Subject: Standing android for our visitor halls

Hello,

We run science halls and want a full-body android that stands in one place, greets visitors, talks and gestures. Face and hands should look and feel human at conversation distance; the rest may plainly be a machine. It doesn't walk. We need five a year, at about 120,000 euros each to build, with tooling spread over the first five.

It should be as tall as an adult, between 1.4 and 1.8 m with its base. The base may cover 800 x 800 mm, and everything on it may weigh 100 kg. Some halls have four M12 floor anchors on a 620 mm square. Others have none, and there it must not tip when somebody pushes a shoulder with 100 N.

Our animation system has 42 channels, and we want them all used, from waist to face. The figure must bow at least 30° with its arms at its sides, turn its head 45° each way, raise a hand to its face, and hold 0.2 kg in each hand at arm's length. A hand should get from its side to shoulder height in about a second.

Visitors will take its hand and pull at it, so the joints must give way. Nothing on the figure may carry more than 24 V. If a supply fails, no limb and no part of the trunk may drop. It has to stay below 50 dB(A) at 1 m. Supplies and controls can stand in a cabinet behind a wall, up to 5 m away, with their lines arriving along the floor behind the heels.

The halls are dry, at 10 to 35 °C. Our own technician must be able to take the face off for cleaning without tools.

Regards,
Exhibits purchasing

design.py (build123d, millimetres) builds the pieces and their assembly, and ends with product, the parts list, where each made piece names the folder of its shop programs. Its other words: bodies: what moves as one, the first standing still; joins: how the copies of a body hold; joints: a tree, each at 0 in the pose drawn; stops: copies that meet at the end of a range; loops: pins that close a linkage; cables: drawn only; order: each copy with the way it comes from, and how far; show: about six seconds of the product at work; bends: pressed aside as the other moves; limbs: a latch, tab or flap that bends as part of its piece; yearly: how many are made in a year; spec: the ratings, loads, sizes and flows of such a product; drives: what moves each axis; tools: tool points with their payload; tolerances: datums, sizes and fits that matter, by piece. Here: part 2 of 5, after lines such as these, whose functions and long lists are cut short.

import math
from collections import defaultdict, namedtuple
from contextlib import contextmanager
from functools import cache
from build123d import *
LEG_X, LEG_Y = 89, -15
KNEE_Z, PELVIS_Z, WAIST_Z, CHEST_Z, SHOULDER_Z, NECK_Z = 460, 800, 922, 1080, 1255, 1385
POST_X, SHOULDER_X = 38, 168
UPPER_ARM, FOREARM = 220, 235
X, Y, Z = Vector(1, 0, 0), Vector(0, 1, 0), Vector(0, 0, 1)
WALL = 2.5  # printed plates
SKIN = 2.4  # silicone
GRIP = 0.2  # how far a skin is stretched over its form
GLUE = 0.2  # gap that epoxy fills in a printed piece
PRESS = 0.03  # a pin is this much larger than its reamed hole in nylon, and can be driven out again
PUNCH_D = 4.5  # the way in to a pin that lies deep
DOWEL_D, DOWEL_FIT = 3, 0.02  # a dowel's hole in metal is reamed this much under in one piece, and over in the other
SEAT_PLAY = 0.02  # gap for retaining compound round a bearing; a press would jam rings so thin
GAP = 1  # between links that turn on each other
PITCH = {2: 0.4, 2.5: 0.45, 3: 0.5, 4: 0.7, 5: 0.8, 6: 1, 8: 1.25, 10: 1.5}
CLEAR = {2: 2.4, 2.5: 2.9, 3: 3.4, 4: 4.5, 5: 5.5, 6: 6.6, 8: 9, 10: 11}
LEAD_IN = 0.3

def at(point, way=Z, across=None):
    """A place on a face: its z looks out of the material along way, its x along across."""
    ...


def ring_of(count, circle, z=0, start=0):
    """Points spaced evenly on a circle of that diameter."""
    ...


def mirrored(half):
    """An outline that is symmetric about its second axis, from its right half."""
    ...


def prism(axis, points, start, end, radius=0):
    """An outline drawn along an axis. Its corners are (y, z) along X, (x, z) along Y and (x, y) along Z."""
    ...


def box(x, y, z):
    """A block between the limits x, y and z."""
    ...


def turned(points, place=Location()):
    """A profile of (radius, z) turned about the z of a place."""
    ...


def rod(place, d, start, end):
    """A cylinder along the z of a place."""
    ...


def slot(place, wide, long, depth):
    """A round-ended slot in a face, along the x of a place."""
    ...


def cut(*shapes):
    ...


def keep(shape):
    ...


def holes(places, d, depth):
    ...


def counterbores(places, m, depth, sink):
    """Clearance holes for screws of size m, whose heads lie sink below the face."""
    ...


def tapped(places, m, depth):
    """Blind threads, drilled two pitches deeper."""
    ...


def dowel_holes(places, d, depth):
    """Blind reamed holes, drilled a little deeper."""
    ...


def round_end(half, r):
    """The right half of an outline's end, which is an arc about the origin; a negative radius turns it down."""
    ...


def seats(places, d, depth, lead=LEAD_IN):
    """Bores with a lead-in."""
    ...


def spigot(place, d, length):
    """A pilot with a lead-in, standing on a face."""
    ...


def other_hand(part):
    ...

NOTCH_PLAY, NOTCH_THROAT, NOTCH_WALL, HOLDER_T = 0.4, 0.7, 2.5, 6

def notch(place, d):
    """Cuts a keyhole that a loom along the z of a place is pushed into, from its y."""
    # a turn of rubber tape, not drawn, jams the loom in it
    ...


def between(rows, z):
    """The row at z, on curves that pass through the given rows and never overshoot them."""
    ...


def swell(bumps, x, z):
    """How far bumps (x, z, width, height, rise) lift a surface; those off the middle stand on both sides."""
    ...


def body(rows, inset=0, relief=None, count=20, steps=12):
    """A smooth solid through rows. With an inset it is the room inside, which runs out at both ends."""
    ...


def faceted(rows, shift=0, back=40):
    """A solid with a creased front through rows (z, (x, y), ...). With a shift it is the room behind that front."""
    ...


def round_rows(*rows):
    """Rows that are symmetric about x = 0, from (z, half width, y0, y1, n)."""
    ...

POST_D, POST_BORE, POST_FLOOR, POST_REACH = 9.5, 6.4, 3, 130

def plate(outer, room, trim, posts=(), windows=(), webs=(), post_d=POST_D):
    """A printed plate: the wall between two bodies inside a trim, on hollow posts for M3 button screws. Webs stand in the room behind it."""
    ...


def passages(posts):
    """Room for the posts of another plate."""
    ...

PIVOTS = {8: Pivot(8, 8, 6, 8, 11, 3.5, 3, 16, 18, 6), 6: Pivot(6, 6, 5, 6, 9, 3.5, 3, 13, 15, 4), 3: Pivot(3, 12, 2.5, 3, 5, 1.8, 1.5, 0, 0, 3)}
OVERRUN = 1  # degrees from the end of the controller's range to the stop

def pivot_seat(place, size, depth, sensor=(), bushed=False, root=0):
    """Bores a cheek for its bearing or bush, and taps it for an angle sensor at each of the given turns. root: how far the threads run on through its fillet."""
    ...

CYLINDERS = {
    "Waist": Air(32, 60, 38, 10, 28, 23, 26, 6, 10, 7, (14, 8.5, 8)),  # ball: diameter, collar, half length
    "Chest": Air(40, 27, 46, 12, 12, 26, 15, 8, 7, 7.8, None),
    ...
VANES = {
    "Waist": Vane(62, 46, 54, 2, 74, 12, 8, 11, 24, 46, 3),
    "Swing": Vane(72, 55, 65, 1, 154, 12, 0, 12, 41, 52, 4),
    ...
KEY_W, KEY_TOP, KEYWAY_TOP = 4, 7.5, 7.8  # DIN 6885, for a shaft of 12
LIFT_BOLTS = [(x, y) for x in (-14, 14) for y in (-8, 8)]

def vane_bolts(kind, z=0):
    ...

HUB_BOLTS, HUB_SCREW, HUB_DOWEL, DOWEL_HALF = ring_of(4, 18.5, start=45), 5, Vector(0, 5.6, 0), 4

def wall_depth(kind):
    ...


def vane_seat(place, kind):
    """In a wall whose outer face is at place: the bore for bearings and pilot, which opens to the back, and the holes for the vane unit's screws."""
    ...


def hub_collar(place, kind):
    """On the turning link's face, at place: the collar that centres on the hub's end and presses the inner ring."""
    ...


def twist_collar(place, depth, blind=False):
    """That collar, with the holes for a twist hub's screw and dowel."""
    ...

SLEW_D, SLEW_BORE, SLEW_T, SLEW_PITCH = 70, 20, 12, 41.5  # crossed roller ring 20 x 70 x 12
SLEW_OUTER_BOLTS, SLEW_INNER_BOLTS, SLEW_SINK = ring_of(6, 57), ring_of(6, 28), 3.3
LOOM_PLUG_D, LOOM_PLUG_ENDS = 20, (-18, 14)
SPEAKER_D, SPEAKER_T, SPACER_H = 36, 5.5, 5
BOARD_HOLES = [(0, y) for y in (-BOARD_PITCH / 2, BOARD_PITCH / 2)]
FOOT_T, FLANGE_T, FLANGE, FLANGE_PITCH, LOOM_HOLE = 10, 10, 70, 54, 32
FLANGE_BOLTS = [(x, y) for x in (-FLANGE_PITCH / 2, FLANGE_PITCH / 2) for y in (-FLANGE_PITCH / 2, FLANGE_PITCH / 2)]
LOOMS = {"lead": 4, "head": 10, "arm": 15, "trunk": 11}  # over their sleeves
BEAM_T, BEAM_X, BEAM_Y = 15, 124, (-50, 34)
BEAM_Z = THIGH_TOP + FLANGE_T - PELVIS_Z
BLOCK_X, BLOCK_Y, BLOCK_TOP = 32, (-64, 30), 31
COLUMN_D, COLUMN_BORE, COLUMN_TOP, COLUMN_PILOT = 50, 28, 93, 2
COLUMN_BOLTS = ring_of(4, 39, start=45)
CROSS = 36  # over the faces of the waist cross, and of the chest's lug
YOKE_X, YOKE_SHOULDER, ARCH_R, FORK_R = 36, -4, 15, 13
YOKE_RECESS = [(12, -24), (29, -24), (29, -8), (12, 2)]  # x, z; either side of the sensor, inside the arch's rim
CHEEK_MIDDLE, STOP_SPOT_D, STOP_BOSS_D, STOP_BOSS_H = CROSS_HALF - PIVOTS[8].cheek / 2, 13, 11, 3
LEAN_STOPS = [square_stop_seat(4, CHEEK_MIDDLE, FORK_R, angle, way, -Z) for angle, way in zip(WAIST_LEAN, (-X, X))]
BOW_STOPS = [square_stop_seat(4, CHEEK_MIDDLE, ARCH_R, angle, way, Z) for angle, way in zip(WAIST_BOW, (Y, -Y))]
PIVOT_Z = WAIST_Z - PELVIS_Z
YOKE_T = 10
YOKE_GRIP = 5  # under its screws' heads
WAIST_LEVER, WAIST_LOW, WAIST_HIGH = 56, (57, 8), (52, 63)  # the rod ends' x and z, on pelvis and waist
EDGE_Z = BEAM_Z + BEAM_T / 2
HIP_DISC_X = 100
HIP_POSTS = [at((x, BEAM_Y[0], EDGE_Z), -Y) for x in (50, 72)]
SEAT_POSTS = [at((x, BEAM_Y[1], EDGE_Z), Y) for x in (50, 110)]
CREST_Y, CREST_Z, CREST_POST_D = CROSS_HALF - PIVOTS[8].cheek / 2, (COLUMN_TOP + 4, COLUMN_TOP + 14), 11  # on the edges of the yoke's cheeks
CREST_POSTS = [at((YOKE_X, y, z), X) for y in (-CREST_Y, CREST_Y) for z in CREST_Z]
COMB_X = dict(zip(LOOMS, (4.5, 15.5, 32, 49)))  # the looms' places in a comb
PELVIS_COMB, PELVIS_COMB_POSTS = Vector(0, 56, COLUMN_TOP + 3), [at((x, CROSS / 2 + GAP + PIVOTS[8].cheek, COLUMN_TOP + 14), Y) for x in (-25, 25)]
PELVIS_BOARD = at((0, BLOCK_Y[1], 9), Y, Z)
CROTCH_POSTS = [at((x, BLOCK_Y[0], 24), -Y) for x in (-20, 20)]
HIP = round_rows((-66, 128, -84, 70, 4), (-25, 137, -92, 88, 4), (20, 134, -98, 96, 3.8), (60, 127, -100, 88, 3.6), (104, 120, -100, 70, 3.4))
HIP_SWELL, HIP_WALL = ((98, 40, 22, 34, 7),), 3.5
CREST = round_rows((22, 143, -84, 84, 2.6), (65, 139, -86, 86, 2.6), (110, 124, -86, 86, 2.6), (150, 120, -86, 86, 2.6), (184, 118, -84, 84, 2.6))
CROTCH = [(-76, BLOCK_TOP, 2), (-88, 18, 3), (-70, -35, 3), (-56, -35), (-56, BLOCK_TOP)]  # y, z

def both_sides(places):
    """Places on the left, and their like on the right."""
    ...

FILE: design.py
def make_pelvis_beam():
    top = BEAM_Z + BEAM_T
    with BuildPart() as beam:
        add(prism(Z, mirrored([(BEAM_X, BEAM_Y[0]), (BEAM_X, BEAM_Y[1])]), BEAM_Z, top, 4))
        holes([at((side * LEG_X, LEG_Y, top)) for side in (1, -1)], LOOM_HOLE, BEAM_T)
        holes([at((side * LEG_X + x, LEG_Y + y, top)) for side in (1, -1) for x, y in FLANGE_BOLTS], CLEAR[6], BEAM_T)
        holes([at((x, y, top)) for x, y, _ in COLUMN_BOLTS], CLEAR[5], BEAM_T)
        tapped(both_sides(HIP_POSTS + SEAT_POSTS), 3, 6)
        tapped(both_sides([at((HIP_DISC_X, BEAM_Y[0], EDGE_Z), -Y)]), 6, 11)
    return beam.part


def make_pelvis_block():
    low, wing = BEAM_Z + BEAM_T, WAIST_LOW[0] - CYLINDERS["Waist"].ball[2]
    plan = mirrored([(wing, BLOCK_Y[0], 2), (wing, 9 - WAIST_LEVER, 2), (BLOCK_X, 9 - WAIST_LEVER, 8.5), (BLOCK_X, BLOCK_Y[1], 2)])
    with BuildPart() as block:
        add(prism(Z, plan, low, BLOCK_TOP))
        cut(*[box((side * BLOCK_X, side * 60), (-70, -30), (WAIST_LOW[1] + 9, 40)) for side in (1, -1)])
        seats([at((0, 0, BLOCK_TOP))], COLUMN_D, COLUMN_PILOT)
        holes([at((x, y, BLOCK_TOP)) for x, y, _ in COLUMN_BOLTS], CLEAR[5], BLOCK_TOP - low)
        tapped(both_sides([at((wing, -WAIST_LEVER, WAIST_LOW[1]), X)]), 6, 11)
        tapped(CROTCH_POSTS + [PELVIS_BOARD * Pos(p) for p in BOARD_HOLES], 3, 6.5)
    return block.part


def make_pelvis_column():
    r, bore, low = COLUMN_D / 2 - 0.02, COLUMN_BORE / 2, BLOCK_TOP - COLUMN_PILOT
    with BuildPart() as column_:
        add(turned([(bore, low), (r - 0.5, low), (r, low + 0.5), (r, COLUMN_TOP - 0.5), (r - 0.5, COLUMN_TOP), (bore, COLUMN_TOP)]))
        tapped([at((x, y, z), way) for x, y, _ in COLUMN_BOLTS for z, way in ((low, -Z), (COLUMN_TOP, Z))], 5, 15)
    return column_.part


def stop_holes(places, wall):
    """A spot face and a thread through the wall for each of the waist's stop bolts."""
    for place in places:
        cut(rod(place, STOP_SPOT_D, 0, wall))
        holes([place], 4, 2 * wall)


def make_pelvis_yoke(stops=LEAN_STOPS):
    inner, outer, low = CROSS / 2 + GAP, CROSS / 2 + GAP + PIVOTS[8].cheek, COLUMN_TOP - PIVOT_Z
    slope = math.atan2(-YOKE_SHOULDER, YOKE_X) + math.asin(ARCH_R / math.hypot(YOKE_X, YOKE_SHOULDER))
    arch = mirrored([(YOKE_X, low), (YOKE_X, YOKE_SHOULDER, 3), (0, ARCH_R / math.cos(slope), ARCH_R)])
    with BuildPart() as yoke:
        add(prism(Y, arch, -outer, outer))
        cut(box((-40, 40), (-inner, inner), (low + YOKE_T, 20)))
        cut(*[prism(Y, [(side * x, z) for x, z in YOKE_RECESS], -outer, 1 - outer, 3.1) for side in (1, -1)])
        pivot_seat(at((0, -outer, 0), -Y), 8, 2 * outer, [0], bushed=True)
        pivot_seat(at((0, outer, 0), Y), 8, 2, bushed=True)
        counterbores([at((x, y, low + YOKE_T)) for x, y, _ in COLUMN_BOLTS], 5, YOKE_T, YOKE_T - YOKE_GRIP)
        stop_holes(stops, YOKE_T)
        tapped([Pos(0, 0, -PIVOT_Z) * post for post in both_sides(CREST_POSTS)], 3, 6.5)
        holes([Pos(0, 0, -PIVOT_Z) * post for post in PELVIS_COMB_POSTS], 3, outer - inner)
    return yoke.part


def comb(z, edge, posts, notches, plugs=()):
    """A shelf with keyholes for looms and holes for their couplings, and a flange for two screws above it."""
    (x0, wall, top), (x1, _, _) = [post.position for post in posts]
    with BuildPart() as shelf:
        add(prism(Z, [(x0 - 5, wall), (x1 + 5, wall), *edge], z - HOLDER_T / 2, z + HOLDER_T / 2))
        add(prism(Y, [(x0 - 5, z), (x1 + 5, z), (x1 + 5, top + 5, 4), (x0 - 5, top + 5, 4)], wall, wall + POST_FLOOR))
        holes([post * Pos(0, 0, POST_FLOOR) for post in posts], CLEAR[3], POST_FLOOR)
        for place, loom in notches:
            notch(place, LOOMS[loom])
        for plug in plugs:
            holes([Pos(plug)], LOOM_PLUG_D + NOTCH_PLAY, HOLDER_T)
    return shelf.part


def make_pelvis_comb():
    end, (_, y, z) = COMB_X["trunk"] + 9, PELVIS_COMB
    notches = [(Pos(PELVIS_COMB + X * side * x), loom) for side in (1, -1) for loom, x in COMB_X.items()]
    return comb(z, mirrored([(end, y - 8, 4), (end, y + 7, 2)]), PELVIS_COMB_POSTS, notches)


def cross(across, size):
    """The block in the middle of a cross joint, tapped for four pivot screws."""
    half, p = across / 2, PIVOTS[size]
    arm = p.d / 2 + 3
    with BuildPart() as block:
        add(prism(Z, mirrored([(arm, -half), (half, -arm), (half, arm), (arm, half)]), -arm, arm))
        tapped([at(way * half, way) for way in (X, -X, Y, -Y)], p.m, p.thread + 1.6 * PITCH[p.m])
    return block.part


def make_waist_cross():
    return cross(CROSS, 8)


def hip_relief(x, y, z):
    return y - swell(HIP_SWELL, x, z)


@cache
def make_left_hip_plate():
    edge = [(37, 100, 3), (37, -24), (46, -40), (42, -62, 2), (56, -58, 3), (62, -40), (84, -38), (80, -8, 12), (100, 8, 14), (119, -6, 12), (114, -36, 2),
            (142, -23), (142, 34), (114, 73, 4), (72, 75), (70, 100, 3)]
    slots = [prism(Y, [(89, z - 2.5), (113, z - 2.5), (113, z + 2.5), (89, z + 2.5)], -130, -40, 2.4) for z in (31, 47)]
    eyes = [rod(at((54, -130, z), Y), 5, 0, 90) for z in (26, 60)]
    crease = prism(Y, [(68, 30), (70.5, 30), (72, 80), (68, 80)], -130, -40, 0.6).cut(body(HIP, 0.8, hip_relief, 48))
    return plate(body(HIP, 0, hip_relief, 48), body(HIP, HIP_WALL, hip_relief, 48), prism(Y, edge, -130, BEAM_Y[0] + 8), HIP_POSTS, [*slots, *eyes, crease])


def make_right_hip_plate():
    return other_hand(make_left_hip_plate())


@cache
def make_left_seat_plate():
    edge = [(14, 60, 10), (14, -30, 10), (50, -56, 30), (126, -36, 14), (126, 30, 30), (90, 86, 30)]
    return plate(body(HIP), body(HIP, WALL), prism(Y, edge, BEAM_Y[1] - 1, 130), SEAT_POSTS)


def make_right_seat_plate():
    return other_hand(make_left_seat_plate())


def make_crest_plate():
    edge = mirrored([(12, 26, 8), (36, 80), (70, 88, 4), (71, 124, 8), (36, 182, 3), (0, 160, 30)])
    floor = box((YOKE_X, 150), (-CREST_Y, CREST_Y), (CREST_Z[0] - WALL / 2, CREST_Z[0] + WALL / 2))  # joins the two pairs of posts into a channel
    return plate(body(CREST), body(CREST, WALL), prism(X, edge, YOKE_X - 1, 150), CREST_POSTS, webs=[floor], post_d=CREST_POST_D)


def make_crotch_cover():
    front = mirrored([(28, -36), (35, -24), (35, 34)])
    room = prism(X, [(-73.5, BLOCK_TOP + 1), (-85, 17.5), (-68, -32.5), (-50, -32.5), (-50, BLOCK_TOP + 1)], -40, 40) & prism(Y, mirrored([(26.5, -33), (32.5, -23), (32.5, 35)]), -99, -40)
    return plate(prism(X, CROTCH, -40, 40) & prism(Y, front, -99, -40), room, box((-40, 40), (-99, BLOCK_Y[0]), (-40, 40)), CROTCH_POSTS)


# ---------------------------------------------------------------- waist
# The spine bracket's pieces stand on the top of the slewing ring.
FLOOR_Z, FLOOR_T, HOUSING_H, HOUSING_T, HOUSING_RIM = 26, 8, 64, 8, 2
TANG_SLOT, TANG_FREE = 17, 3  # the bracket's slot for the vane unit's flats, and how far it stays off the unit's face
FORK_NECK = 20  # half the width that carries the cylinders' torque into the floor
HOUSING_D, HOUSING_BORE, HOUSING_BOLTS = 78, 64, ring_of(4, 71, start=45)
HOUSING_WINDOW, WINDOW_D = at((0, HOUSING_D / 2, 8), Y), 13  # for the hoses
SLEW_Z = FLOOR_Z + FLOOR_T + HOUSING_H + SLEW_T
BRACKET, BRACKET_T = 70, 8
BEND_Z, BEND_LEVER, BEND_LOW, BEND_HIGH = CHEST_Z - WAIST_Z - SLEW_Z, 58, -34, 58  # the chest's pivot, and its cylinder's eyes
FIN_POST_D = 14
FIN_POSTS = [at((BRACKET / 2, y, GAP + BRACKET_T / 2), X) for y in (-12, 8)]
BELT_POSTS = [at((x, -BRACKET / 2, GAP + BRACKET_T / 2), -Y) for x in (-20, 0, 20)]
LOWER_FIN = round_rows((-38, 80, -68, 68, 2.4), (-4, 107, -70, 70, 2.4), (24, 112, -74, 74, 2.4), (56, 119, -76, 76, 2.4))
BELT = round_rows((-33, 43, -47, 47, 2.4), (-16, 52, -48, 48, 2.6), (12, 74, -45, 45, 3))


def make_waist_fork(stops=BOW_STOPS):
    inner, outer, top = CROSS / 2 + GAP, CROSS / 2 + GAP + PIVOTS[8].cheek, FLOOR_Z + FLOOR_T
    r, wing, (_, high) = HOUSING_D / 2, WAIST_HIGH[0] - CYLINDERS["Waist"].ball[2], WAIST_HIGH
    with BuildPart() as fork:
        add(prism(Z, mirrored([(FORK_NECK, -WAIST_LEVER - 8), (FORK_NECK, -r - 4, 8.5), (r - 6, -r + 8, 20), (r - 6, r - 6, 8), (0, r - 6)]), FLOOR_Z, top))
        add(prism(X, mirrored([*round_end(11, -FORK_R)[::-1], (11, FLOOR_Z)]), -outer, outer))
        cut(box((-inner, inner), (-20, 20), (-20, FLOOR_Z)))
        add([rod(Pos(0, seat.position.Y), STOP_BOSS_D, seat.position.Z - STOP_BOSS_H, FLOOR_Z) for seat in BOW_STOPS])
        stop_holes(stops, FLOOR_T)
        add(prism(Y, mirrored([(FORK_NECK, top), (FORK_NECK, high - 14, 8.5), (wing - 8, high - 7, 8.5), (wing, high - 7), (wing, high + 7, 2)]), -WAIST_LEVER - 8, 8 - WAIST_LEVER))
        pivot_seat(at((outer, 0, 0), X), 8, 2 * outer, [180], bushed=True)
        pivot_seat(at((-outer, 0, 0), -X), 8, 2, bushed=True)
        holes([at((0, 0, top))], 7, FLOOR_T)
        holes([at((x, y, top)) for x, y, _ in HOUSING_BOLTS], CLEAR[3], FLOOR_T)
        tapped(both_sides([at((wing, -WAIST_LEVER, high), X)]), 6, 11)
    return fork.part


def make_waist_housing():
    """Its rim centres the slewing ring, and the bore in its top the vane unit."""
    r, bore, under, rim = HOUSING_D / 2, HOUSING_BORE / 2, HOUSING_H - HOUSING_T, HOUSING_H + HOUSING_RIM
    with BuildPart() as housing:
        add(turned([(bore + 0.5, 0), (r - 0.5, 0), (r, 0.5), (r, rim - 0.5), (r - 0.5, rim), (0, rim), (0, under), (bore, under), (bore, 0.5)]))
        seats([at((0, 0, rim))], SLEW_D + SEAT_PLAY, HOUSING_RIM)
        holes([at((0, 0, HOUSING_H))], SLEW_PITCH + 1.5, 1)
        holes([at((0, 0, HOUSING_H))], VANES["Waist"].pilot + SEAT_PLAY, HOUSING_T)
        counterbores([at(p) for p in vane_bolts("Waist", HOUSING_H)], 3, HOUSING_T, 4)
        holes([at((x, y, HOUSING_H)) for x, y, _ in SLEW_OUTER_BOLTS], 3, HOUSING_T)
        tapped([at(p, -Z) for p in HOUSING_BOLTS], 3, 7)
        holes([HOUSING_WINDOW], WINDOW_D, 9)
    return housing.part


def make_spine_bracket():
    inner, outer, top = CROSS / 2 + GAP, CROSS / 2 + GAP + PIVOTS[8].cheek, GAP + BRACKET_T
    half, face, anchor, length = BRACKET / 2, PIVOTS[8].length / 2, BEND_Z + BEND_LOW, SLEW_T + HOUSING_T - TANG_FREE
    flat = VANES["Waist"].flats / 2
    with BuildPart() as bracket:
        add(prism(Z, mirrored([(half, -half), (half, half)]), GAP, top, 10))
        add(prism(X, mirrored([(17, top), (17, top + 14, 30), (11, BEND_Z + 13, 10)]), -outer, outer))
        cut(box((-inner, inner), (-20, 20), (top, 70)))
        add(prism(X, [(half - 5, GAP), (BEND_LEVER + 8, GAP, 6), (BEND_LEVER + 8, anchor + 8, 8), (half - 5, anchor + 8, 6)], face, face + 14))
        add(rod(Location(), 36, 0, GAP))
        spigot(at((0, 0, 0), -Z), SLEW_BORE - 0.02, length)
        cut(prism(Z, mirrored([(flat, -TANG_SLOT / 2), (flat, TANG_SLOT / 2)]), -length, VANES["Waist"].reach - TANG_FREE - length, flat))
        counterbores([at((0, 0, top))], 4, top + length, BRACKET_T + 2)
        counterbores([at((x, y, top)) for x, y, _ in SLEW_INNER_BOLTS], 3, top, 4)
        pivot_seat(at((outer, 0, BEND_Z), X), 8, 2 * outer, [0])
        pivot_seat(at((-outer, 0, BEND_Z), -X), 8, 1)
        holes([at((face, BEND_LEVER, anchor), -X)], 6, 14)
        tapped(both_sides(FIN_POSTS) + BELT_POSTS, 3, 6)
    return bracket.part


@cache
def make_left_lower_fin():
    edge = [(-52, -33, 4), (-4, -33, 8), (22, 0, 20), (30, 54, 2), (-4, 26, 30), (-56, 12, 8)]
    return plate(body(LOWER_FIN), body(LOWER_FIN, WALL), prism(X, edge, BRACKET / 2 - 1, 130), FIN_POSTS, post_d=FIN_POST_D)


def make_right_lower_fin():
    return other_hand(make_left_lower_fin())


def make_waist_cover():
    edge = mirrored([(0, -20, 8), (16, -32, 4), (44, -30, 4), (72, 11, 2)])
    return plate(body(BELT), body(BELT, WALL), prism(Y, edge, -60, -20), BELT_POSTS)


# ---------------------------------------------------------------- chest
# Its pieces stand on the chest's pivot.
DECK_T, LOW_DECK, TOP_DECK = 6, 34, 209  # the decks' inner faces
FRAME_Y, FRAME_T = 23, 6
GIRDLE_Z = SHOULDER_Z - CHEST_Z
DECK_X, DECK_Y = 52, (-73, 30)
FRAME_BOLTS = {LOW_DECK: 48.5, TOP_DECK: 14}  # their x at each deck
REACH_LEVER, REACH_Z, REACH_EYE = 21, 54, (29, -62)  # the fore-and-aft cylinder
SHRUG_LOW, SHRUG_HIGH = (30, 46 - GIRDLE_Z), (38, -44)  # the shrug cylinder's eyes, from the shrug axis
POST_R, AXLE_D = 10, 12
DECK_TIP, REACH_SENSOR_TURN = 9.8, 20  # the top deck's ends are pointed and its sensors turned in, to clear the swing units at full shrug
BEND_LUG_BOLTS = [(11, z) for z in (83, 97)]
SPEAKER_AT = at((0, -47, LOW_DECK - DECK_T), -Z)
CHEST_BOARD = at((0, FRAME_Y + FRAME_T, 137.5), Y, Z)
CHEST_COMB, CHEST_COMB_POSTS = Vector(21, 52, 77), [at((x, FRAME_Y + FRAME_T, 87), Y) for x in (26, 40)]
LOOM_PLUGS = {"arm": Vector(50, 52, CHEST_COMB.Z + HOLDER_T / 2), "head": Vector(32, 74, CHEST_COMB.Z + HOLDER_T / 2)}  # where arms and head unplug
CARRIER_POSTS = [at((x, -FRAME_Y - FRAME_T, z), -Y) for x, z in ((-11, 112), (11, 112), (0, 198))]
STERNUM_POSTS = [at((0, -FRAME_Y - FRAME_T, z), -Y) for z in (84, 154)]
BACK_POSTS = [at((x, FRAME_Y + FRAME_T, z), Y) for x, z in ((-11, 112), (11, 112), (0, 198))]
RIB_POSTS = [at((DECK_X, y, LOW_DECK - DECK_T / 2), X) for y in (-39, -20)]

TORSO = round_rows((-40, 70, -72, 72, 3), (0, 92, -80, 88, 3), (45, 104, -86, 92, 3.2), (85, 110, -89, 93, 3.2), (125, 105, -88, 91, 3.4),
                   (175, 106, -84, 86, 3.6), (205, 106, -75, 78, 3.8), (226, 102, -64, 68, 3.8))
BREAST_DOME = ((56, 76, 34, 32, 17),)
PLATE_LIFT, BOSS_DEPTH, PILOT_D = 0.6, 10, 2.3
COLLAR_BOSSES, BREAST_BOSSES, SLIVER_BOSSES = [(30, 196), (60, 176)], [(44, 96), (72, 68)], [(33, 125.5), (46, 127.5)]
BELLY_BOSSES = [(40, 20), (-40, 20)]
BELLY = ((-18, (-90, -51), (-26, -84), (0, -90), (26, -84), (90, -51)), (22, (-90, -72), (-27, -91), (0, -98), (27, -91), (90, -72)),
         (70, (-90, -82), (-27, -94), (0, -99), (27, -94), (90, -82)))
UPPER_FIN = round_rows((-20, 88, -84, 84, 2.6), (-2, 101, -84, 84, 2.6), (18, 117, -84, 84, 2.6), (50, 123, -86, 86, 2.6), (84, 129, -86, 86, 2.6))


def make_lower_deck():
    low, (eye_x, eye_y) = LOW_DECK - DECK_T, REACH_EYE
    seat_z = REACH_Z - PIVOTS[6].length / 2
    with BuildPart() as deck:
        add(prism(Z, mirrored([(35, DECK_Y[0], 8), (DECK_X, -52, 8), (DECK_X, DECK_Y[1], 2)]), low, LOW_DECK))
        add(prism(X, mirrored([(11, -11, 10), (11, low)]), -CROSS / 2, CROSS / 2))
        add([rod(Pos(side * eye_x, eye_y), 13, LOW_DECK, seat_z) for side in (1, -1)])
        tapped([at((side * eye_x, eye_y, seat_z)) for side in (1, -1)], 5, 7.5)
        tapped([at(way * CROSS / 2, way) for way in (X, -X)], 6, 10)
        for side in (1, -1):
            pivot_seat(at((side * POST_X, 0, low), -Z), 8, DECK_T)
        holes([at((x * FRAME_BOLTS[LOW_DECK], y * (FRAME_Y + FRAME_T / 2), LOW_DECK)) for x in (1, -1) for y in (1, -1)], CLEAR[3], DECK_T)
        holes([SPEAKER_AT], SPEAKER_D + 0.2, 2.2)
        holes([SPEAKER_AT], 20, DECK_T)
        holes([SPEAKER_AT], 31, 4)
        tapped(both_sides(RIB_POSTS), 3, 6)
    return deck.part


def make_top_deck():
    top = TOP_DECK + DECK_T
    with BuildPart() as deck:
        add(prism(Z, mirrored([(20, -DECK_Y[1], 4), (POST_X + 5.5, -17, 5), (POST_X + DECK_TIP, 0, 9), (POST_X + 5.5, 17, 5), (20, DECK_Y[1], 4)]), TOP_DECK, top))
        add(rod(Location(), 45, NECK_BASE - wall_depth("Twist"), NECK_BASE))
        vane_seat(at((0, 0, NECK_BASE)), "Twist")
        for side in (1, -1):
            pivot_seat(at((side * POST_X, 0, top)), 8, DECK_T, [180 + side * REACH_SENSOR_TURN])
        holes([at((x * FRAME_BOLTS[TOP_DECK], y * (FRAME_Y + FRAME_T / 2), top)) for x in (1, -1) for y in (1, -1)], CLEAR[3], DECK_T)
    return deck.part


def make_chest_frame():  # the same before and behind
    edge = mirrored([(0, 75), (45, 75, 8), (45, LOW_DECK), (DECK_X, LOW_DECK), (DECK_X, 86, 8), (28, 104, 12), (28, 146, 10), (21, 160, 12), (21, TOP_DECK)])
    with BuildPart() as frame:
        add(prism(Y, edge, FRAME_Y, FRAME_Y + FRAME_T))
        holes([Rot(0, 0, 180) * post for post in CARRIER_POSTS + STERNUM_POSTS] + [CHEST_BOARD * Pos(p) for p in BOARD_HOLES] + both_sides(CHEST_COMB_POSTS), 3, FRAME_T)
        holes([at((x, FRAME_Y + FRAME_T, z), Y) for x, z in BEND_LUG_BOLTS], CLEAR[5], FRAME_T)
        for z, way in ((LOW_DECK, -Z), (TOP_DECK, Z)):
            tapped([at((side * FRAME_BOLTS[z], FRAME_Y + FRAME_T / 2, z), way) for side in (1, -1)], 3, 8)
    return frame.part


@cache
def make_left_chest_comb():
    x, y, _ = CHEST_COMB
    edge = [(x + 58, y - 8, 4), (x + 58, y + 7, 2), (x + 43, y + 7, 1), (x + 22, y + 35.5, 12), (x - 2.5, y + 35.5, 12), (x - 2.5, y - 8, 4)]
    notches = [(at(CHEST_COMB + X * COMB_X["lead"], Z, Y), "lead"), (Pos(CHEST_COMB + X * COMB_X["trunk"]), "trunk")]
    return comb(CHEST_COMB.Z, edge, CHEST_COMB_POSTS, notches, LOOM_PLUGS.values())


def make_right_chest_comb():
    return other_hand(make_left_chest_comb())


def make_bend_lug():
    face, back = PIVOTS[8].length / 2, FRAME_Y + FRAME_T
    with BuildPart() as lug:
        add(prism(X, [(back, 76), (BEND_LEVER - 8, BEND_HIGH - 8, 5), (BEND_LEVER + 9, BEND_HIGH - 8, 7), (BEND_LEVER + 9, BEND_HIGH + 12, 10), (back + 14, 104, 4), (back, 104)], face, face + 14))
        holes([at((face, BEND_LEVER, BEND_HIGH), -X)], 6, 14)
        tapped([at((x, back, z), -Y) for x, z in BEND_LUG_BOLTS], 5, 9.5)
    return lug.part


def make_girdle_post():  # stands on the shrug axis
    low, top, face = LOW_DECK + GAP - GIRDLE_Z, TOP_DECK - GAP - GIRDLE_Z, PIVOTS[8].length / 2
    lever, (eye_x, eye_z) = REACH_Z - PIVOTS[6].length / 2 - GIRDLE_Z, SHRUG_LOW
    edge = [(-REACH_LEVER - 6, low), (eye_x + 8, low, 3), (eye_x + 8, eye_z + 8, 8), (8, eye_z + 8, 5.5), (8, -18, 8), (POST_R, -10, 8), (POST_R, 10, 8), (7, 18, 8), (7, top), (-7, top),
            (-7, 18, 8), (-POST_R, 10, 8), (-POST_R, -10, 8), (-8, -18, 8), (-8, lever, 5.5), (-REACH_LEVER - 6, lever)]
    with BuildPart() as post:
        add(prism(Y, edge, -8, face + 9))
        cut(box((18, 50), (-9, face), (low, -100)), box((-40, 14), (6, 20), (low, -100)), box((-40, -12), (-9, -6), (low, -100)))
        seats([at((0, face + 9, 0), Y)], AXLE_D, 30)
        holes([at((eye_x, face, eye_z), -Y)], 6, 9)
        holes([at((-REACH_LEVER, 0, lever))], 5, lever - low)
        tapped([at((0, 0, top)), at((0, 0, low), -Z)], 6, 10)
    return post.part


def tapped_bar(d, length, m, depth):
    r, half = d / 2, length / 2
    with BuildPart() as bar:
        add(turned([(0, -half), (r - 0.5, -half), (r, 0.5 - half), (r, half - 0.5), (r - 0.5, half), (0, half)]))
        tapped([at((0, 0, half)), at((0, 0, -half), -Z)], m, depth)
    return bar.part


def make_shrug_axle():
    return tapped_bar(AXLE_D - 2 * SEAT_PLAY, 2 * (CRADLE_Y - GAP), 6, 10)


def breast_relief(x, y, z):
    return y - swell(BREAST_DOME, x, z)


def boss_seat(x, z):
    """Where a chest plate's boss rests in the carrier."""
    _, half, y0, y1, n = between(TORSO, z)
    return at((x, round((y0 + y1) / 2 - (y1 - y0) / 2 * (1 - abs(x / half) ** n) ** (1 / n)) + BOSS_DEPTH, z), -Y)


BOSS_SEATS = [boss_seat(side * x, z) for x, z in COLLAR_BOSSES + BREAST_BOSSES + SLIVER_BOSSES for side in (1, -1)] + [boss_seat(x, z) for x, z in BELLY_BOSSES]


def chest_plate(edge, bosses, outer=None, room=None):
    """A plate that is screwed to the carrier from behind, so that no screw shows."""
    seats_ = [boss_seat(x, z) for x, z in bosses]
    with BuildPart() as shell:
        add(outer or body(TORSO, -PLATE_LIFT - WALL, None, 32))
        keep(prism(Y, edge, -140, -20))
        cut((room or body(TORSO, -PLATE_LIFT, None, 32)).cut(*[rod(seat, POST_BORE - 0.4, 0, POST_REACH) for seat in seats_]))
        cut(*[rod(seat, PILOT_D, 0, 8) for seat in seats_])
    return shell.part


def make_chest_carrier():
    edge = mirrored([(0, -36), (36, -35, 6), (94, 4, 20), (116, 44), (116, 118), (90, 146, 10), (90, 186, 20), (86, 206, 16), (62, 218, 20), (28, 220), (0, 220)])
    side = prism(X, [(-120, -50), (-40, -50), (-50, 40), (-16, 54, 10), (-16, 112, 10), (-52, 130), (-52, 230), (-120, 230)], -130, 130)
    return plate(body(TORSO, 0, None, 32), body(TORSO, WALL, None, 32), prism(Y, edge, -140, -10) & side.fuse(box((-20, 20), (-60, -20), (70, 210))),
                 CARRIER_POSTS + [seat * Pos(0, 0, -POST_FLOOR) for seat in BOSS_SEATS], passages(STERNUM_POSTS))


def make_sternum_plate():
    edge = mirrored([(0, 70, 10), (14, 76, 8), (21, 104, 20), (22, 130, 3), (6.5, 131), (6.5, 163), (16, 188, 30), (26, 212), (25, 219, 2), (0, 219)])
    return plate(body(TORSO, -PLATE_LIFT - WALL - 1, None, 32), body(TORSO, -PLATE_LIFT, None, 32), prism(Y, edge, -140, -FRAME_Y), STERNUM_POSTS)


@cache
def make_left_collar_plate():
    return chest_plate([(29, 216, 2), (64, 215, 30), (86, 198, 18), (84, 168, 22), (48, 136, 44), (9, 134, 3), (9, 162, 10), (19, 188, 30)], COLLAR_BOSSES)


def make_right_collar_plate():
    return other_hand(make_left_collar_plate())


@cache
def make_left_sliver_plate():
    return chest_plate([(69, 147, 1), (71, 141, 1), (51, 123, 12), (26, 119.5, 2), (25, 131.5, 2), (49, 133, 20)], SLIVER_BOSSES)


def make_right_sliver_plate():
    return other_hand(make_left_sliver_plate())


@cache
def make_left_breast_plate():
    edge = [(84, 146, 3), (99, 114, 30), (104, 82, 30), (93, 52, 6), (62, 45, 40), (32, 41, 4), (13, 69, 2), (18, 77), (24, 104), (24.5, 117, 2), (52, 120.5, 14), (73, 139)]
    return chest_plate(edge, BREAST_BOSSES, body(TORSO, -PLATE_LIFT - WALL, breast_relief, 48, 20), body(TORSO, -PLATE_LIFT, breast_relief, 48, 20))


def make_right_breast_plate():
    return other_hand(make_left_breast_plate())


def make_belly_plate():
    edge = mirrored([(0, -15), (21, -16, 2), (26, 6, 1), (31, -13, 2), (55, 0, 20), (79, 20, 10), (86, 47, 2), (62, 42), (31, 38, 3), (11, 66.5), (0, 67)])
    return chest_plate(edge, BELLY_BOSSES, faceted(BELLY), faceted(BELLY, WALL, 41))


@cache
def make_left_upper_fin():
    edge = [(-48, -12, 4), (-10, 10, 20), (14, 40, 30), (22, 82, 2), (-26, 48, 40), (-50, 36, 20), (-66, 12, 5)]
    flat = box((DECK_X - 1, POST_X + 45), (-28, -12), (LOW_DECK, LOW_DECK + 5))  # on the rear post, which the girdle post swings over
    return plate(body(UPPER_FIN), body(UPPER_FIN, WALL), prism(X, edge, DECK_X - 1, 140), RIB_POSTS, [flat], post_d=FIN_POST_D)


def make_right_upper_fin():
    return other_hand(make_left_upper_fin())


def make_back_plate():
    edge = mirrored([(0, 8), (40, 8, 20), (84, 40, 30), (102, 100, 40), (84, 150, 30), (80, 204, 14), (30, 220, 20), (0, 212)])
    vents = [prism(Y, [(side * 40, z), (side * 72, z + 12), (side * 72, z + 17), (side * 40, z + 5)], 40, 130, 2) for side in (1, -1) for z in (62, 76, 90)]
    return plate(body(TORSO, 0, None, 32), body(TORSO, WALL, None, 32), prism(Y, edge, FRAME_Y, 140), BACK_POSTS, vents)


# ---------------------------------------------------------------- shoulder
# The cradle's pieces stand on the shrug axis; x points outward.
CRADLE_Y, WALL_X, WALL_T, WALL_Z = 37, 77.5, wall_depth("Swing"), 28
WALL_BOLTS = [(WALL_X + WALL_T / 2, z) for z in (-16, 16)]
WEB_X, WEB_T, WEB_Z, LIFT_Y = WALL_X + WALL_T + GAP + POST_X - SHOULDER_X, 8, 18, VANES["Lift"].length / 2  # the yoke's pieces stand on the shoulder's centre
YOKE_BOLTS, YOKE_DOWELS, YOKE_SINK = [(WEB_X + WEB_T / 2, z) for z in (-6, 6)], [(WEB_X + WEB_T / 2, z) for z in (-13.5, 13.5)], 3.3
LIFT_CHEEK_T, LIFT_SKEW, SWING_SKEW = 11, 40, 45  # a skew is the joint's angle when the vane stands in the middle of its travel
PINCH_X, PINCH_Z, PINCH_SLIT = 10.5, 14, 3.2  # the cheek's clamp on the lift unit's shaft
SHRUG = (-5, 20)
CHEEK_HOLLOW = (6, -17, 12)  # x, z, radius: the cheek's lower edge passes over the chest board
TRAPEZIUS_POSTS = [at((WALL_X + WALL_T / 2, y, WALL_Z)) for y in (-11, 11)]
TRAPEZIUS = ((24, -26, 26, -78, -30, 2.4), (40, -34, 34, -83, -24, 2.4), (62, -40, 40, -80, -24, 2.4), (82, -36, 36, -71, -26, 2.4), (94, -26, 26, -58, -32, 2.4))  # along x
LIFT_FOOT_X, LIFT_FOOT_Z = 24, -31
CAP_POSTS = [at((LIFT_FOOT_X, y, LIFT_FOOT_Z + 5), X) for y in (-20, 20)]
CAP = ((-64, -38, 39, -42, 42, 2.6), (-30, -39, 40, -50, 50, 3.2), (5, -39, 39, -53, 53, 3.8), (28, -34, 34, -53, 53, 4), (42, -27, 27, -53, 53, 4), (51, -19, 19, -51, 51, 4))


def make_shoulder_cheek():
    t, (pin_x, pin_z), end = PIVOTS[8].cheek, SHRUG_HIGH, WALL_X + WALL_T
    edge = [(-13, -11, 10), CHEEK_HOLLOW, (pin_x - 8, pin_z - 8, 6), (pin_x + 9, pin_z - 8, 6), (58, -27, 16), (end, -24, 3), (end, 28, 6), (end - 10, 44, 10), (50, 46, 30), (22, 30, 20), (-13, 11, 10)]
    with BuildPart() as cheek:
        add(prism(Y, edge, -t / 2, t / 2))
        pivot_seat(at((0, -t / 2, 0), -Y), 8, t, [90])
        pivot_seat(at((0, t / 2, 0), Y), 8, 1)
        holes([at((x, t / 2, z), Y) for x, z in WALL_BOLTS], CLEAR[4], t)
        holes([at((pin_x, t / 2, pin_z), Y)], CLEAR[5], t)
        holes([at((x, t / 2, z), Y) for x, z in ((56, 24), (68, 26), (62, 4))], 7, t)
    return cheek.part


def make_shoulder_wall():
    with BuildPart() as wall:
        add(box((WALL_X, WALL_X + WALL_T), (-CRADLE_Y, CRADLE_Y), (-WALL_Z, WALL_Z)))
        vane_seat(at((WALL_X + WALL_T, 0, 0), X), "Swing")
        tapped([at((x, side * CRADLE_Y, z), side * Y) for x, z in WALL_BOLTS for side in (1, -1)], 4, 7.5)
        tapped(TRAPEZIUS_POSTS, 3, 6)
    return wall.part


def make_shrug_pin():
    return tapped_bar(PIVOTS[8].d, 2 * CRADLE_Y, 5, 9.5)


def make_shrug_spacer():
    length = CRADLE_Y - PIVOTS[8].length / 2
    return turned([(4.1, 0), (5.7, 0), (6, 0.3), (6, length - 0.3), (5.7, length), (4.1, length)])


def yoke_hub_bolts():
    return [at((WEB_X + WEB_T, 0, 0), X) * Rot(0, 0, SWING_SKEW) * Pos(p) for p in HUB_BOLTS]

def make_shoulder_yoke():
    inner, outer = LIFT_Y + GAP, LIFT_Y + GAP + PIVOTS[6].cheek
    with BuildPart() as yoke:
        add(box((WEB_X, WEB_X + WEB_T), (-inner, outer), (-WEB_Z, WEB_Z)))
        add(prism(Y, [(WEB_X, -WEB_Z), (WEB_X + WEB_T, -WEB_Z), (11, -9, 8), (11, 9, 8), (WEB_X + WEB_T, WEB_Z), (WEB_X, WEB_Z)], inner, outer))
        hub_collar(at((WEB_X, 0, 0), -X), "Swing")
        counterbores(yoke_hub_bolts(), 3, WEB_T, YOKE_SINK)
        pivot_seat(at((0, outer, 0), Y), 6, PIVOTS[6].cheek, [270])
        tapped([at((x, -inner, z), -Y) for x, z in YOKE_BOLTS], 4, 10.5)
        dowel_holes([at((x, -inner, z), -Y) for x, z in YOKE_DOWELS], DOWEL_D - DOWEL_FIT, 6)
    return yoke.part


def lift_cheek(side):
    """It is dowelled to the yoke, and keyed and clamped to the lift unit's shaft."""
    back, front, nose = -LIFT_Y - GAP, -LIFT_Y - GAP - LIFT_CHEEK_T, PINCH_X + 7.5
    bore = at((0, back, 0), Y)
    half = [(WEB_X, 27, 4), (-7, 24, 12), (1, PINCH_Z, 6.5), (nose, PINCH_Z, 3)]
    keyway = prism(Z, mirrored([(KEY_W / 2, 0), (KEY_W / 2, KEY_TOP + 1.6, 1.6)]), -LIFT_CHEEK_T, 0)
    with BuildPart() as cheek:
        add(prism(Y, [*half, *[(x, -z, r) for x, z, r in reversed(half)]], front, back))
        seats([bore], VANES["Lift"].shaft, LIFT_CHEEK_T)
        cut(bore * Rot(0, 0, 90 + side * (90 - LIFT_SKEW)) * keyway, box((0, nose), (front, back), (-PINCH_SLIT / 2, PINCH_SLIT / 2)))
        cut(slot(at((-22, back, -side * 6), Y, X.rotate(Axis.Y, side * 20)), 6.5, 16, LIFT_CHEEK_T))
        holes([pinch_screw(side)], CLEAR[5], PINCH_Z)
        holes([pinch_screw(-side)], 5, PINCH_Z)
        holes([at((x, back, z), Y) for x, z in YOKE_BOLTS], CLEAR[4], LIFT_CHEEK_T)
        holes([at((x, back, z), Y) for x, z in YOKE_DOWELS], DOWEL_D + DOWEL_FIT, LIFT_CHEEK_T)
    return cheek.part


def pinch_screw(side):
    return at((PINCH_X, -LIFT_Y - GAP - LIFT_CHEEK_T / 2, side * PINCH_Z), side * Z)


@cache
def make_left_lift_cheek():
    return lift_cheek(1)


def make_right_lift_cheek():
    return lift_cheek(-1)


@cache
def make_left_trapezius_plate():
    lying = Plane((0, 0, 0), x_dir=-Y, z_dir=X).location
    trim = prism(Y, [(28, 62), (34, 52), (92, 48), (92, 95), (28, 95)], -50, 50).fuse(*[rod(post, POST_D + 0.2, 0, 30) for post in TRAPEZIUS_POSTS])
    neck = Rot(0, SHRUG[1], 0) * Pos(-POST_X, 0, 0)  # where throat and collar stand at full shrug
    room = [neck * prism(Z, mirrored([(28, -60), (48, -16, 20), (68, -14, 6), (68, 24, 30), (46, 60)]), 50, 130)]
    return plate(lying * body(TRAPEZIUS), lying * body(TRAPEZIUS, WALL), trim, TRAPEZIUS_POSTS, room)


def make_right_trapezius_plate():
    return other_hand(make_left_trapezius_plate())


def make_shoulder_cap():
    edge = [(-3, 33, 7), (50, 33), (50, -62), (29, -62, 2), (12, -22, 30)]
    return plate(body(CAP), body(CAP, WALL), prism(Y, edge, -60, 60), CAP_POSTS)


# ---------------------------------------------------------------- upper arm and elbow
SADDLE_T, CUP_D, CUP_BORE, CUP_H = 4, 52, 44, 65
TWIST_Z = LIFT_FOOT_Z - SADDLE_T - CUP_H
ELBOW_TOP = UPPER_ARM + TWIST_Z  # the elbow frame's pieces stand on the elbow's axis
ELBOW_Y, ELBOW_ROOF, LUG_X, LUG_DROP = 16, 4, 15, 42
CUP_PILOT, CUP_PLAY, CUP_WALL = 8, 0.06, wall_depth("Twist")
CUP_BOLTS = [at(way * CUP_D / 2 + Z * (CUP_H - CUP_PILOT / 2), way) for way in (X, -Y, -X)]
HOSE_WAY, HOSE_WAY_Z = 17, 54  # the notch in the cup's back and the slot in its spigot, for the vane unit's tail and hoses
CLIP_AT, CLIP_D, CLIP_FOOT, CLIP_POST = (-16, 48), 14, 4, at((0, CUP_D / 2, 48), Y)  # the arm's loom, behind the upper cup
CRANK, CRANK_ANGLE, ELBOW_EYE = 27, 59, (14, 103)
CRANK_PIN = Vector(0, CRANK * math.cos(math.radians(CRANK_ANGLE)), CRANK * math.sin(math.radians(CRANK_ANGLE)))
SLEEVE_POSTS = [at((0, -ELBOW_Y, z), -Y) for z in (66, 85)]
SLEEVE_Z = (24, 103)
SLEEVE = mirrored([(15, -23, 3), (32, -11, 4), (32, 30)])
SLEEVE_ROOM = mirrored([(14.2, -20.5, 2), (29.5, -9.7, 2), (29.5, 31)])


def pilot_bolts(z):
    return [Pos(0, 0, z - CUP_H) * bolt * Pos(0, 0, (CUP_BORE - CUP_D) / 2) for bolt in CUP_BOLTS]


def cup_pilot(z):
    """The spigot that a twist cup is screwed to, under a flange at z."""
    spigot(at((0, 0, z), -Z), CUP_BORE - CUP_PLAY, CUP_PILOT)
    cut(prism(Z, mirrored([(HOSE_WAY / 2, -HOSE_WAY / 2, 6.5), (HOSE_WAY / 2, CUP_D)]), z - CUP_PILOT, z - 1))
    tapped(pilot_bolts(z), 3, 5)


def make_arm_saddle():
    with BuildPart() as saddle:
        add(turned([(0, 0), (CUP_D / 2, 0), (CUP_D / 2, SADDLE_T - 0.5), (CUP_D / 2 - 0.5, SADDLE_T), (0, SADDLE_T)]))
        cup_pilot(0)
        counterbores([at((x, y, -CUP_PILOT), -Z) for x, y in LIFT_BOLTS], 4, CUP_PILOT + SADDLE_T, 5)
    return saddle.part


def twist_cup_blank():
    r, bore = CUP_D / 2, CUP_BORE / 2
    with BuildPart() as cup:
        add(turned([(0, 0), (r - 1, 0), (r, 1), (r, CUP_H), (bore + LEAD_IN, CUP_H), (bore, CUP_H - LEAD_IN), (bore, CUP_WALL), (0, CUP_WALL)]))
        vane_seat(at((0, 0, 0), -Z), "Twist")
    return cup.part


def make_twist_cup():
    with BuildPart() as cup:
        add(twist_cup_blank())
        cut(box((-HOSE_WAY / 2, HOSE_WAY / 2), (0, CUP_D), (HOSE_WAY_Z, CUP_H)))
        holes(CUP_BOLTS, CLEAR[3], 5)
        holes([CLIP_POST], 3, 5)
    return cup.part


def make_arm_clip():  # stands on the cup's axis, at the height of its screw
    (x, y), r = CLIP_AT, CUP_D / 2
    with BuildPart() as clip:
        add(prism(Z, [(6, r - 4), (6, r + CLIP_FOOT, 1), (-4, r + CLIP_FOOT), (x + 5, y - 5), (x - 3, y - 5), (-13, r - 4)], -4, 4))
        add(rod(Pos(x, y), CLIP_D + 2 * NOTCH_WALL + NOTCH_PLAY, -HOLDER_T / 2, HOLDER_T / 2))
        cut(rod(Location(), CUP_D, -4, 4))
        notch(Pos(x, y), CLIP_D)
        holes([at((0, r + CLIP_FOOT, 0), Y)], CLEAR[3], CLIP_FOOT + 1)
    return clip.part


def make_elbow_frame():
    inner, outer, face, (eye_y, eye_z) = LUG_X + GAP, LUG_X + GAP + PIVOTS[6].cheek, PIVOTS[6].length / 2, ELBOW_EYE
    top = ELBOW_TOP - GAP
    roof, r = top - ELBOW_ROOF, 3.1
    channel = [(-inner, -20), (inner, -20), (inner, eye_z - 7, r), (face, eye_z - 7), (face, roof - 2 * r), (face + r, roof - 2 * r, r), (face + r, roof, r), (-inner, roof, r)]
    with BuildPart() as frame:
        add(prism(X, [(-10, -10, 9), (10, -10, 9), (ELBOW_Y, 30, 30), (ELBOW_Y, eye_z - 18, 8), (eye_y + 7, eye_z - 7, 5), (eye_y + 7, top), (-ELBOW_Y, top), (-ELBOW_Y, 30, 30)], -outer, outer))
        cut(prism(Y, channel, 6 - ELBOW_Y, 30), prism(Y, mirrored([(inner, -20), (inner, 58, 6.5)]), -30, 0))
        cut(prism(Y, mirrored([(7.5, eye_z - 11), (7.5, roof)]), -30, 5.5, r))  # lets the hub's screw past the cylinder's lug
        twist_collar(at((0, 0, top)), ELBOW_ROOF)
        pivot_seat(at((outer, 0, 0), X), 6, 2 * outer, [180])
        pivot_seat(at((-outer, 0, 0), -X), 6, 1, [0])
        holes([at((outer, eye_y, eye_z), X)], 5, outer - face)
        holes([at((-outer, eye_y, eye_z), -X)], 10, outer - inner)
        holes(SLEEVE_POSTS, 3, 6)
    return frame.part


def make_elbow_lug():
    face, flange = PIVOTS[6].length / 2, SADDLE_T - 1 - LUG_DROP
    with BuildPart() as lug:
        add(rod(Location(), CUP_D, -LUG_DROP, flange))
        add(prism(X, mirrored([(17, flange - 1), (17, flange), (10, flange, 6.5), (10, 10, 10)]), -LUG_X, LUG_X))
        add(prism(X, [(-8, 4), (10, -2), (CRANK_PIN.Y + 8.5, CRANK_PIN.Z + 4, 6), (CRANK_PIN.Y - 3.5, CRANK_PIN.Z + 9, 6)], face, LUG_X))
        cup_pilot(-LUG_DROP)
        cut(prism(Z, mirrored([(HOSE_WAY / 2, 18, 3.1), (HOSE_WAY / 2, CUP_D)]), -LUG_DROP - CUP_PILOT, flange))  # the hoses rise here, clear of the turning forearm
        tapped([at(way * LUG_X, way) for way in (X, -X)], 5, 7.5)
        holes([at(CRANK_PIN + X * LUG_X, X)], 5, LUG_X - face)
    return lug.part


def make_arm_sleeve():
    low, top = SLEEVE_Z
    trim = prism(X, [(-30, low), (8, low, 6), (22, low + 16, 6), (22, top, 4), (-30, top)], -40, 40)
    return plate(prism(Z, SLEEVE, 10, 110), prism(Z, SLEEVE_ROOM, 9, 111), trim, SLEEVE_POSTS)


# ---------------------------------------------------------------- forearm
# Its pieces stand on the end of the twist cup; x is the back of the left hand.
WRIST_Z = LUG_DROP + CUP_H - FOREARM
BLADE_X = (-13, -6)
WRIST_LEVER, WRIST_EYE_Z, WRIST_STEP, WRIST_BLOCK, WRIST_FORK = 10, -22, 9, 4.3, 7.5
WRIST_SIDE, WRIST_FLOOR = 20, 5  # the cross's heels stop on the yoke's floor, this far under their pin
FORM_POSTS = [at((BLADE_X[0], 0, z), -X) for z in (-28, -78)]
FORM_T, FORM_Z = 1.6, (-98, 59)
GUTTER_W, GUTTER_Y, GUTTER_Z = 8.6, 29, 0  # two ribs keep the hand's loom at the back of the form, where it has most room beside the cup
FOREARM_ROWS = round_rows((WRIST_Z - 1, 23, -28, 28, 2.5), (-107, 22.5, -27.5, 27.5, 2.5), (-72, 25, -29, 30, 2.5), (-32, 29.5, -32, 35, 2.4), (8, 33.5, -34, 40, 2.2),
                          (42, 34.5, -34, 41, 2.2), (62, 33.5, -32.5, 40, 2.2))


def make_forearm_spine():
    (x0, x1), z, inner = BLADE_X, WRIST_Z, WRIST_BLOCK + 0.2
    with BuildPart() as spine:
        add(prism(Y, [(x0, -GAP), (x0, z + 14, 8), (-4.5, z - 4.5, 3), (4.5, z - 4.5, 3), (4.5, z + 3, 4), (x1, z + 16, 6), (x1, -7, 1.6), (-x1, -7, 1.6), (-x1, WRIST_EYE_Z - 4.5, 4),
                      (14.5, WRIST_EYE_Z - 4.5, 4), (14.5, -GAP)], -WRIST_FORK, WRIST_FORK))
        add(rod(Location(), 21, -7, -GAP))
        cut(prism(X, mirrored([(inner, z - 10), (inner, z + 19, 3.1)]), -20, 20))
        twist_collar(at((0, 0, -GAP)), 6)
        holes([at(HUB_DOWEL - Z * GAP)], DOWEL_D + DOWEL_FIT, 6)  # for the other arm, where it stands half a turn round
        holes([at((0, WRIST_FORK, z), Y)], 3, WRIST_FORK - inner)
        holes([at((0, -WRIST_FORK, z), -Y)], 2.5, WRIST_FORK - inner)
        holes([at((WRIST_LEVER, WRIST_FORK, WRIST_EYE_Z), Y)], 2, 2 * WRIST_FORK)
        holes(FORM_POSTS, 3, x1 - x0)
    return spine.part


def make_wrist_cross():
    b, heel = WRIST_BLOCK, [Vector(y, -WRIST_FLOOR).rotate(Axis.Z, WRIST_SIDE + OVERRUN) for y in (1.4, 2.6)]
    with BuildPart() as block:
        add(prism(X, mirrored([*[(p.X, p.Y - WRIST_STEP) for p in heel], (b, -WRIST_STEP - 3), (b, 4, 4)]), -b, b))
        holes([at((0, b, 0), Y), at((b, 0, -WRIST_STEP), X)], 3, 2 * b)
    return block.part


def make_forearm_skin():
    with BuildPart() as skin:
        add(body(FOREARM_ROWS))
        cut(body(FOREARM_ROWS, SKIN))
    return skin.part


@cache
def make_left_forearm_form():
    ribs = [box((side * GUTTER_W / 2, side * (GUTTER_W / 2 + FORM_T)), (GUTTER_Y, 50), (GUTTER_Z, 70)) for side in (1, -1)]
    return plate(body(FOREARM_ROWS, SKIN - GRIP), body(FOREARM_ROWS, SKIN + FORM_T), box((-50, 50), (-50, 50), FORM_Z), FORM_POSTS, webs=ribs)


def make_right_forearm_form():
    return other_hand(make_left_forearm_form())


# ---------------------------------------------------------------- hand
# The left hand's pieces stand on the wrist's flex axis: x is its back, -y its thumb.
KNUCKLE, FINGER_PITCH, FINGER_CURL, HUB_R = Vector(7, 0, -80), 17.4, 30, 8.5
FINGER_Y = [FINGER_PITCH * (k - 1.5) for k in range(4)]
PALM = ((-84, -5, 19.5, -41, 41, 5.5), (-72, -9, 20.5, -41.5, 41.5, 4.8), (-54, -16, 21.5, -41, 39, 3.8), (-34, -23, 21.5, -38, 34, 3), (-16, -22, 21, -29, 28, 2.5),
        (-6, -20, 20, -25, 25, 2.5), (6, -18.5, 18.5, -23, 23, 2.5))
PALM_EDGE = [(-70, 10), (30, 10), (30, -83), (10, -83), (-4, -69), (-70, -69)]  # x, z
THUMB = ((-88, -3, 1, -2, 2, 2), (-85, -6, 4, -6, 6, 2), (-77, -8.5, 7, -9, 9, 2.2), (-58, -11, 7, -9.5, 9.5, 2.2), (-42, -14, 8, -11, 11, 2.2), (-24, -17, 13, -15, 15, 2.1),
         (-8, -14, 13, -14, 14, 2), (4, -5, 7, -6, 6, 2))
THUMB_AT = Pos(-12, -17, -17) * Rot(-27, 22, 0)
FINGER_L, LITTLE_L, FINGER_SKIN = 80, 64, 1.8
YOKE_FOOT, PALM_BOLTS = -20, [(0, y) for y in (-10, 10)]
FINGER_EYE, CRANK_TURN = (9, -38), 55  # the cylinder's rear eye; the crank's lead over the finger's back
FINGER_CRANK = Vector(6 * math.cos(math.radians(CRANK_TURN)), 0, 6 * math.sin(math.radians(CRANK_TURN)))
KNUCKLE_PIN, KNUCKLE_W, EYE_SLOT, PRINT_PLAY, HUB_W = 3, 76, 3.5, 0.3, 14
KNUCKLE_EAR = [(-7, 12), (-4.3, -4.3, 4), (4.3, -4.3, 4), (4.3, 1.5, 2), (2, 4.5), (2, 12)]  # x, z; one carries the pin between each two fingers
MARKER_AT = at((21.5, FINGER_Y[1], -62), X)


def finger_rows(length):
    """A gently bent finger that hangs from its knuckle."""
    rows = ((1, 0, 2, 2), (0.97, 0.5, 4.6, 4.8), (0.9, 2, 6.4, 6.8), (0.72, 5.5, 7.2, 7.5), (0.45, 7, 8.4, 8.2), (0.25, 4.5, 8.6, 8.2), (0.08, 1, 8.8, 8.4))
    return tuple((-share * length, bow * length / FINGER_L - deep, bow * length / FINGER_L + deep, -wide, wide, 2.3) for share, bow, deep, wide in rows)


def finger_core(length, inset):
    return body(finger_rows(length), inset, None, 12) & box((-30, 30), (-30, 30), (4.5 - length, 0))


def finger_skin(length):
    with BuildPart() as skin:
        add(body(finger_rows(length), 0, None, 12, 18))
        keep(box((-30, 30), (-30, 30), (-length - 1, -HUB_R - 0.3)))
        cut(finger_core(length, FINGER_SKIN))
    return skin.part


def make_finger_skin():
    return finger_skin(FINGER_L)


def make_little_finger_skin():
    return finger_skin(LITTLE_L)


def thumb(inset):
    return THUMB_AT * (body(THUMB, inset, None, 12, 18) & box((-30, 30), (-30, 30), (THUMB[0][0] + 2 * inset, -10 - inset)) if inset else body(THUMB, 0, None, 12, 18))


def hand_body(inset):
    return (body(PALM, inset) if inset else body(PALM) & prism(Y, PALM_EDGE, -60, 60)).fuse(thumb(inset))


def glove(wall):
    with BuildPart() as skin:
        add(hand_body(0))
        cut(hand_body(wall))
        cut(rod(MARKER_AT, 7, -6, 5))
    return skin.part


@cache
def make_left_hand_skin():
    return glove(SKIN)


def make_right_hand_skin():
    return other_hand(make_left_hand_skin())


def make_wrist_yoke():
    inner, b, z = WRIST_BLOCK + 0.2, WRIST_BLOCK, -WRIST_STEP
    edge = [(-WRIST_FORK, YOKE_FOOT), (WRIST_LEVER + 3.5, YOKE_FOOT), (WRIST_LEVER + 3.5, 3.5, 3.4), (WRIST_LEVER - 3.5, 3.5, 3.4), (WRIST_LEVER - 3.5, z + 4), (inner, z + 4),
            (inner, z - WRIST_FLOOR), (-inner, z - WRIST_FLOOR), (-inner, z + 4), (-WRIST_FORK, z + 4)]
    with BuildPart() as yoke:
        add(prism(Y, edge, -b, b))
        add(box((-WRIST_FORK, WRIST_FORK), (-14, 14), (YOKE_FOOT, YOKE_FOOT + 3)))
        holes([at((-WRIST_FORK, 0, z), -X)], 3, WRIST_FORK - inner)
        holes([at((inner, 0, z), -X)], 2.5, WRIST_LEVER + 3.5 - inner)
        holes([at((WRIST_LEVER, b, 0), Y)], 2, 2 * b)
        holes([at((x, y, YOKE_FOOT + 3)) for x, y in PALM_BOLTS], 3.2, 3)
    return yoke.part


@cache
def make_left_palm():
    axis, (eye_x, eye_z), half = at(KNUCKLE, Y), FINGER_EYE, FINGER_Y[-1] + HUB_W / 2 + PRINT_PLAY
    eyes, ear = at((eye_x, 0, eye_z), Y), (FINGER_PITCH - HUB_W) / 2 - PRINT_PLAY
    with BuildPart() as palm:
        add(body(PALM, SKIN - GRIP))
        keep(prism(Y, [(-40, YOKE_FOOT), (30, YOKE_FOOT), (30, -84), (3, -84), (-2, -68), (-40, -68)], -50, 50))
        cut(box((-30, 30), (-half, half), (-90, KNUCKLE.Z + HUB_R + 2)))
        for y in (FINGER_Y[0], FINGER_Y[2]):
            cut(box((-0.5, 30), (y - 7, y + 7), (-75, eye_z - 4)), box((1, 30), (y - EYE_SLOT / 2, y + EYE_SLOT / 2), (eye_z - 5, eye_z + 4)))
            cut(box((6.5, 30), (y - 9.3, y + 9.3), (-60, eye_z - 4)))  # for the stroke sensor
        cut(box((-30, 0), (-30, 13), (-70, -36)), box((-30, -8.5), (-8, 8), (-40, YOKE_FOOT)))
        add(thumb(SKIN - GRIP) & box((-80, 20), (-80, 20), (-120, YOKE_FOOT)))
        add([Pos(KNUCKLE) * prism(Y, KNUCKLE_EAR, y - ear, y + ear) for y in (-FINGER_PITCH, 0, FINGER_PITCH)])
        cut(rod(axis, KNUCKLE_PIN - PRESS, -50, 50), rod(axis, KNUCKLE_PIN + 0.1, -half, 50), rod(MARKER_AT, 6 + GLUE, -12, 0))
        cut(rod(eyes, 2 - PRESS, -50, 50), *[rod(eyes, PUNCH_D, a + 6, b - 6) for a, b in ((-56, FINGER_Y[0]), (FINGER_Y[0], FINGER_Y[2]), (FINGER_Y[2], 56))])
        cut(rod(at((eye_x, FINGER_Y[1], eye_z), -X), 6, -3, eye_x + 1))  # lets the powder out from between the pins
        cut(*[rod(at((x, y, YOKE_FOOT)), PILOT_D, -8, 0) for x, y in PALM_BOLTS])
    return palm.part


def make_right_palm():
    return other_hand(make_left_palm())


def finger_bone(length):
    half = HUB_W / 2
    with BuildPart() as bone:
        add(finger_core(length, FINGER_SKIN - GRIP) & box((-20, 20), (-20, 20), (-length, -4)))
        add(rod(at((0, 0, 0), Y), 2 * HUB_R, -half, half))
        cut(prism(Y, [(2.6, -3), (12, -6), (12, 12), (-12, 12), (-12, 0), (-2, 2.4), (1.5, 2.6)], -EYE_SLOT / 2, EYE_SLOT / 2))
        cut(rod(at((0, 0, 0), Y), KNUCKLE_PIN + PRINT_PLAY, -half, half), rod(at(FINGER_CRANK, Y), 2 - PRESS, -half, half))
    return bone.part


def make_finger_bone():
    return finger_bone(FINGER_L)


def make_little_finger_bone():
    return finger_bone(LITTLE_L)


def make_marker_foot():
    with BuildPart() as foot:
        add(turned([(0, -10), (2.6, -10), (3, -9), (3, 0), (13, 0), (13, 2), (8, 5), (0, 5)]))
        holes([at((0, 0, 5))], 3 + GLUE, 6.5)
    return foot.part


# ---------------------------------------------------------------- neck
# Its pieces stand on the top deck's boss.
NECK_BASE = TOP_DECK + 8
NECK_H = NECK_Z - CHEST_Z - NECK_BASE
NECK_X, NECK_Y = 11, 17
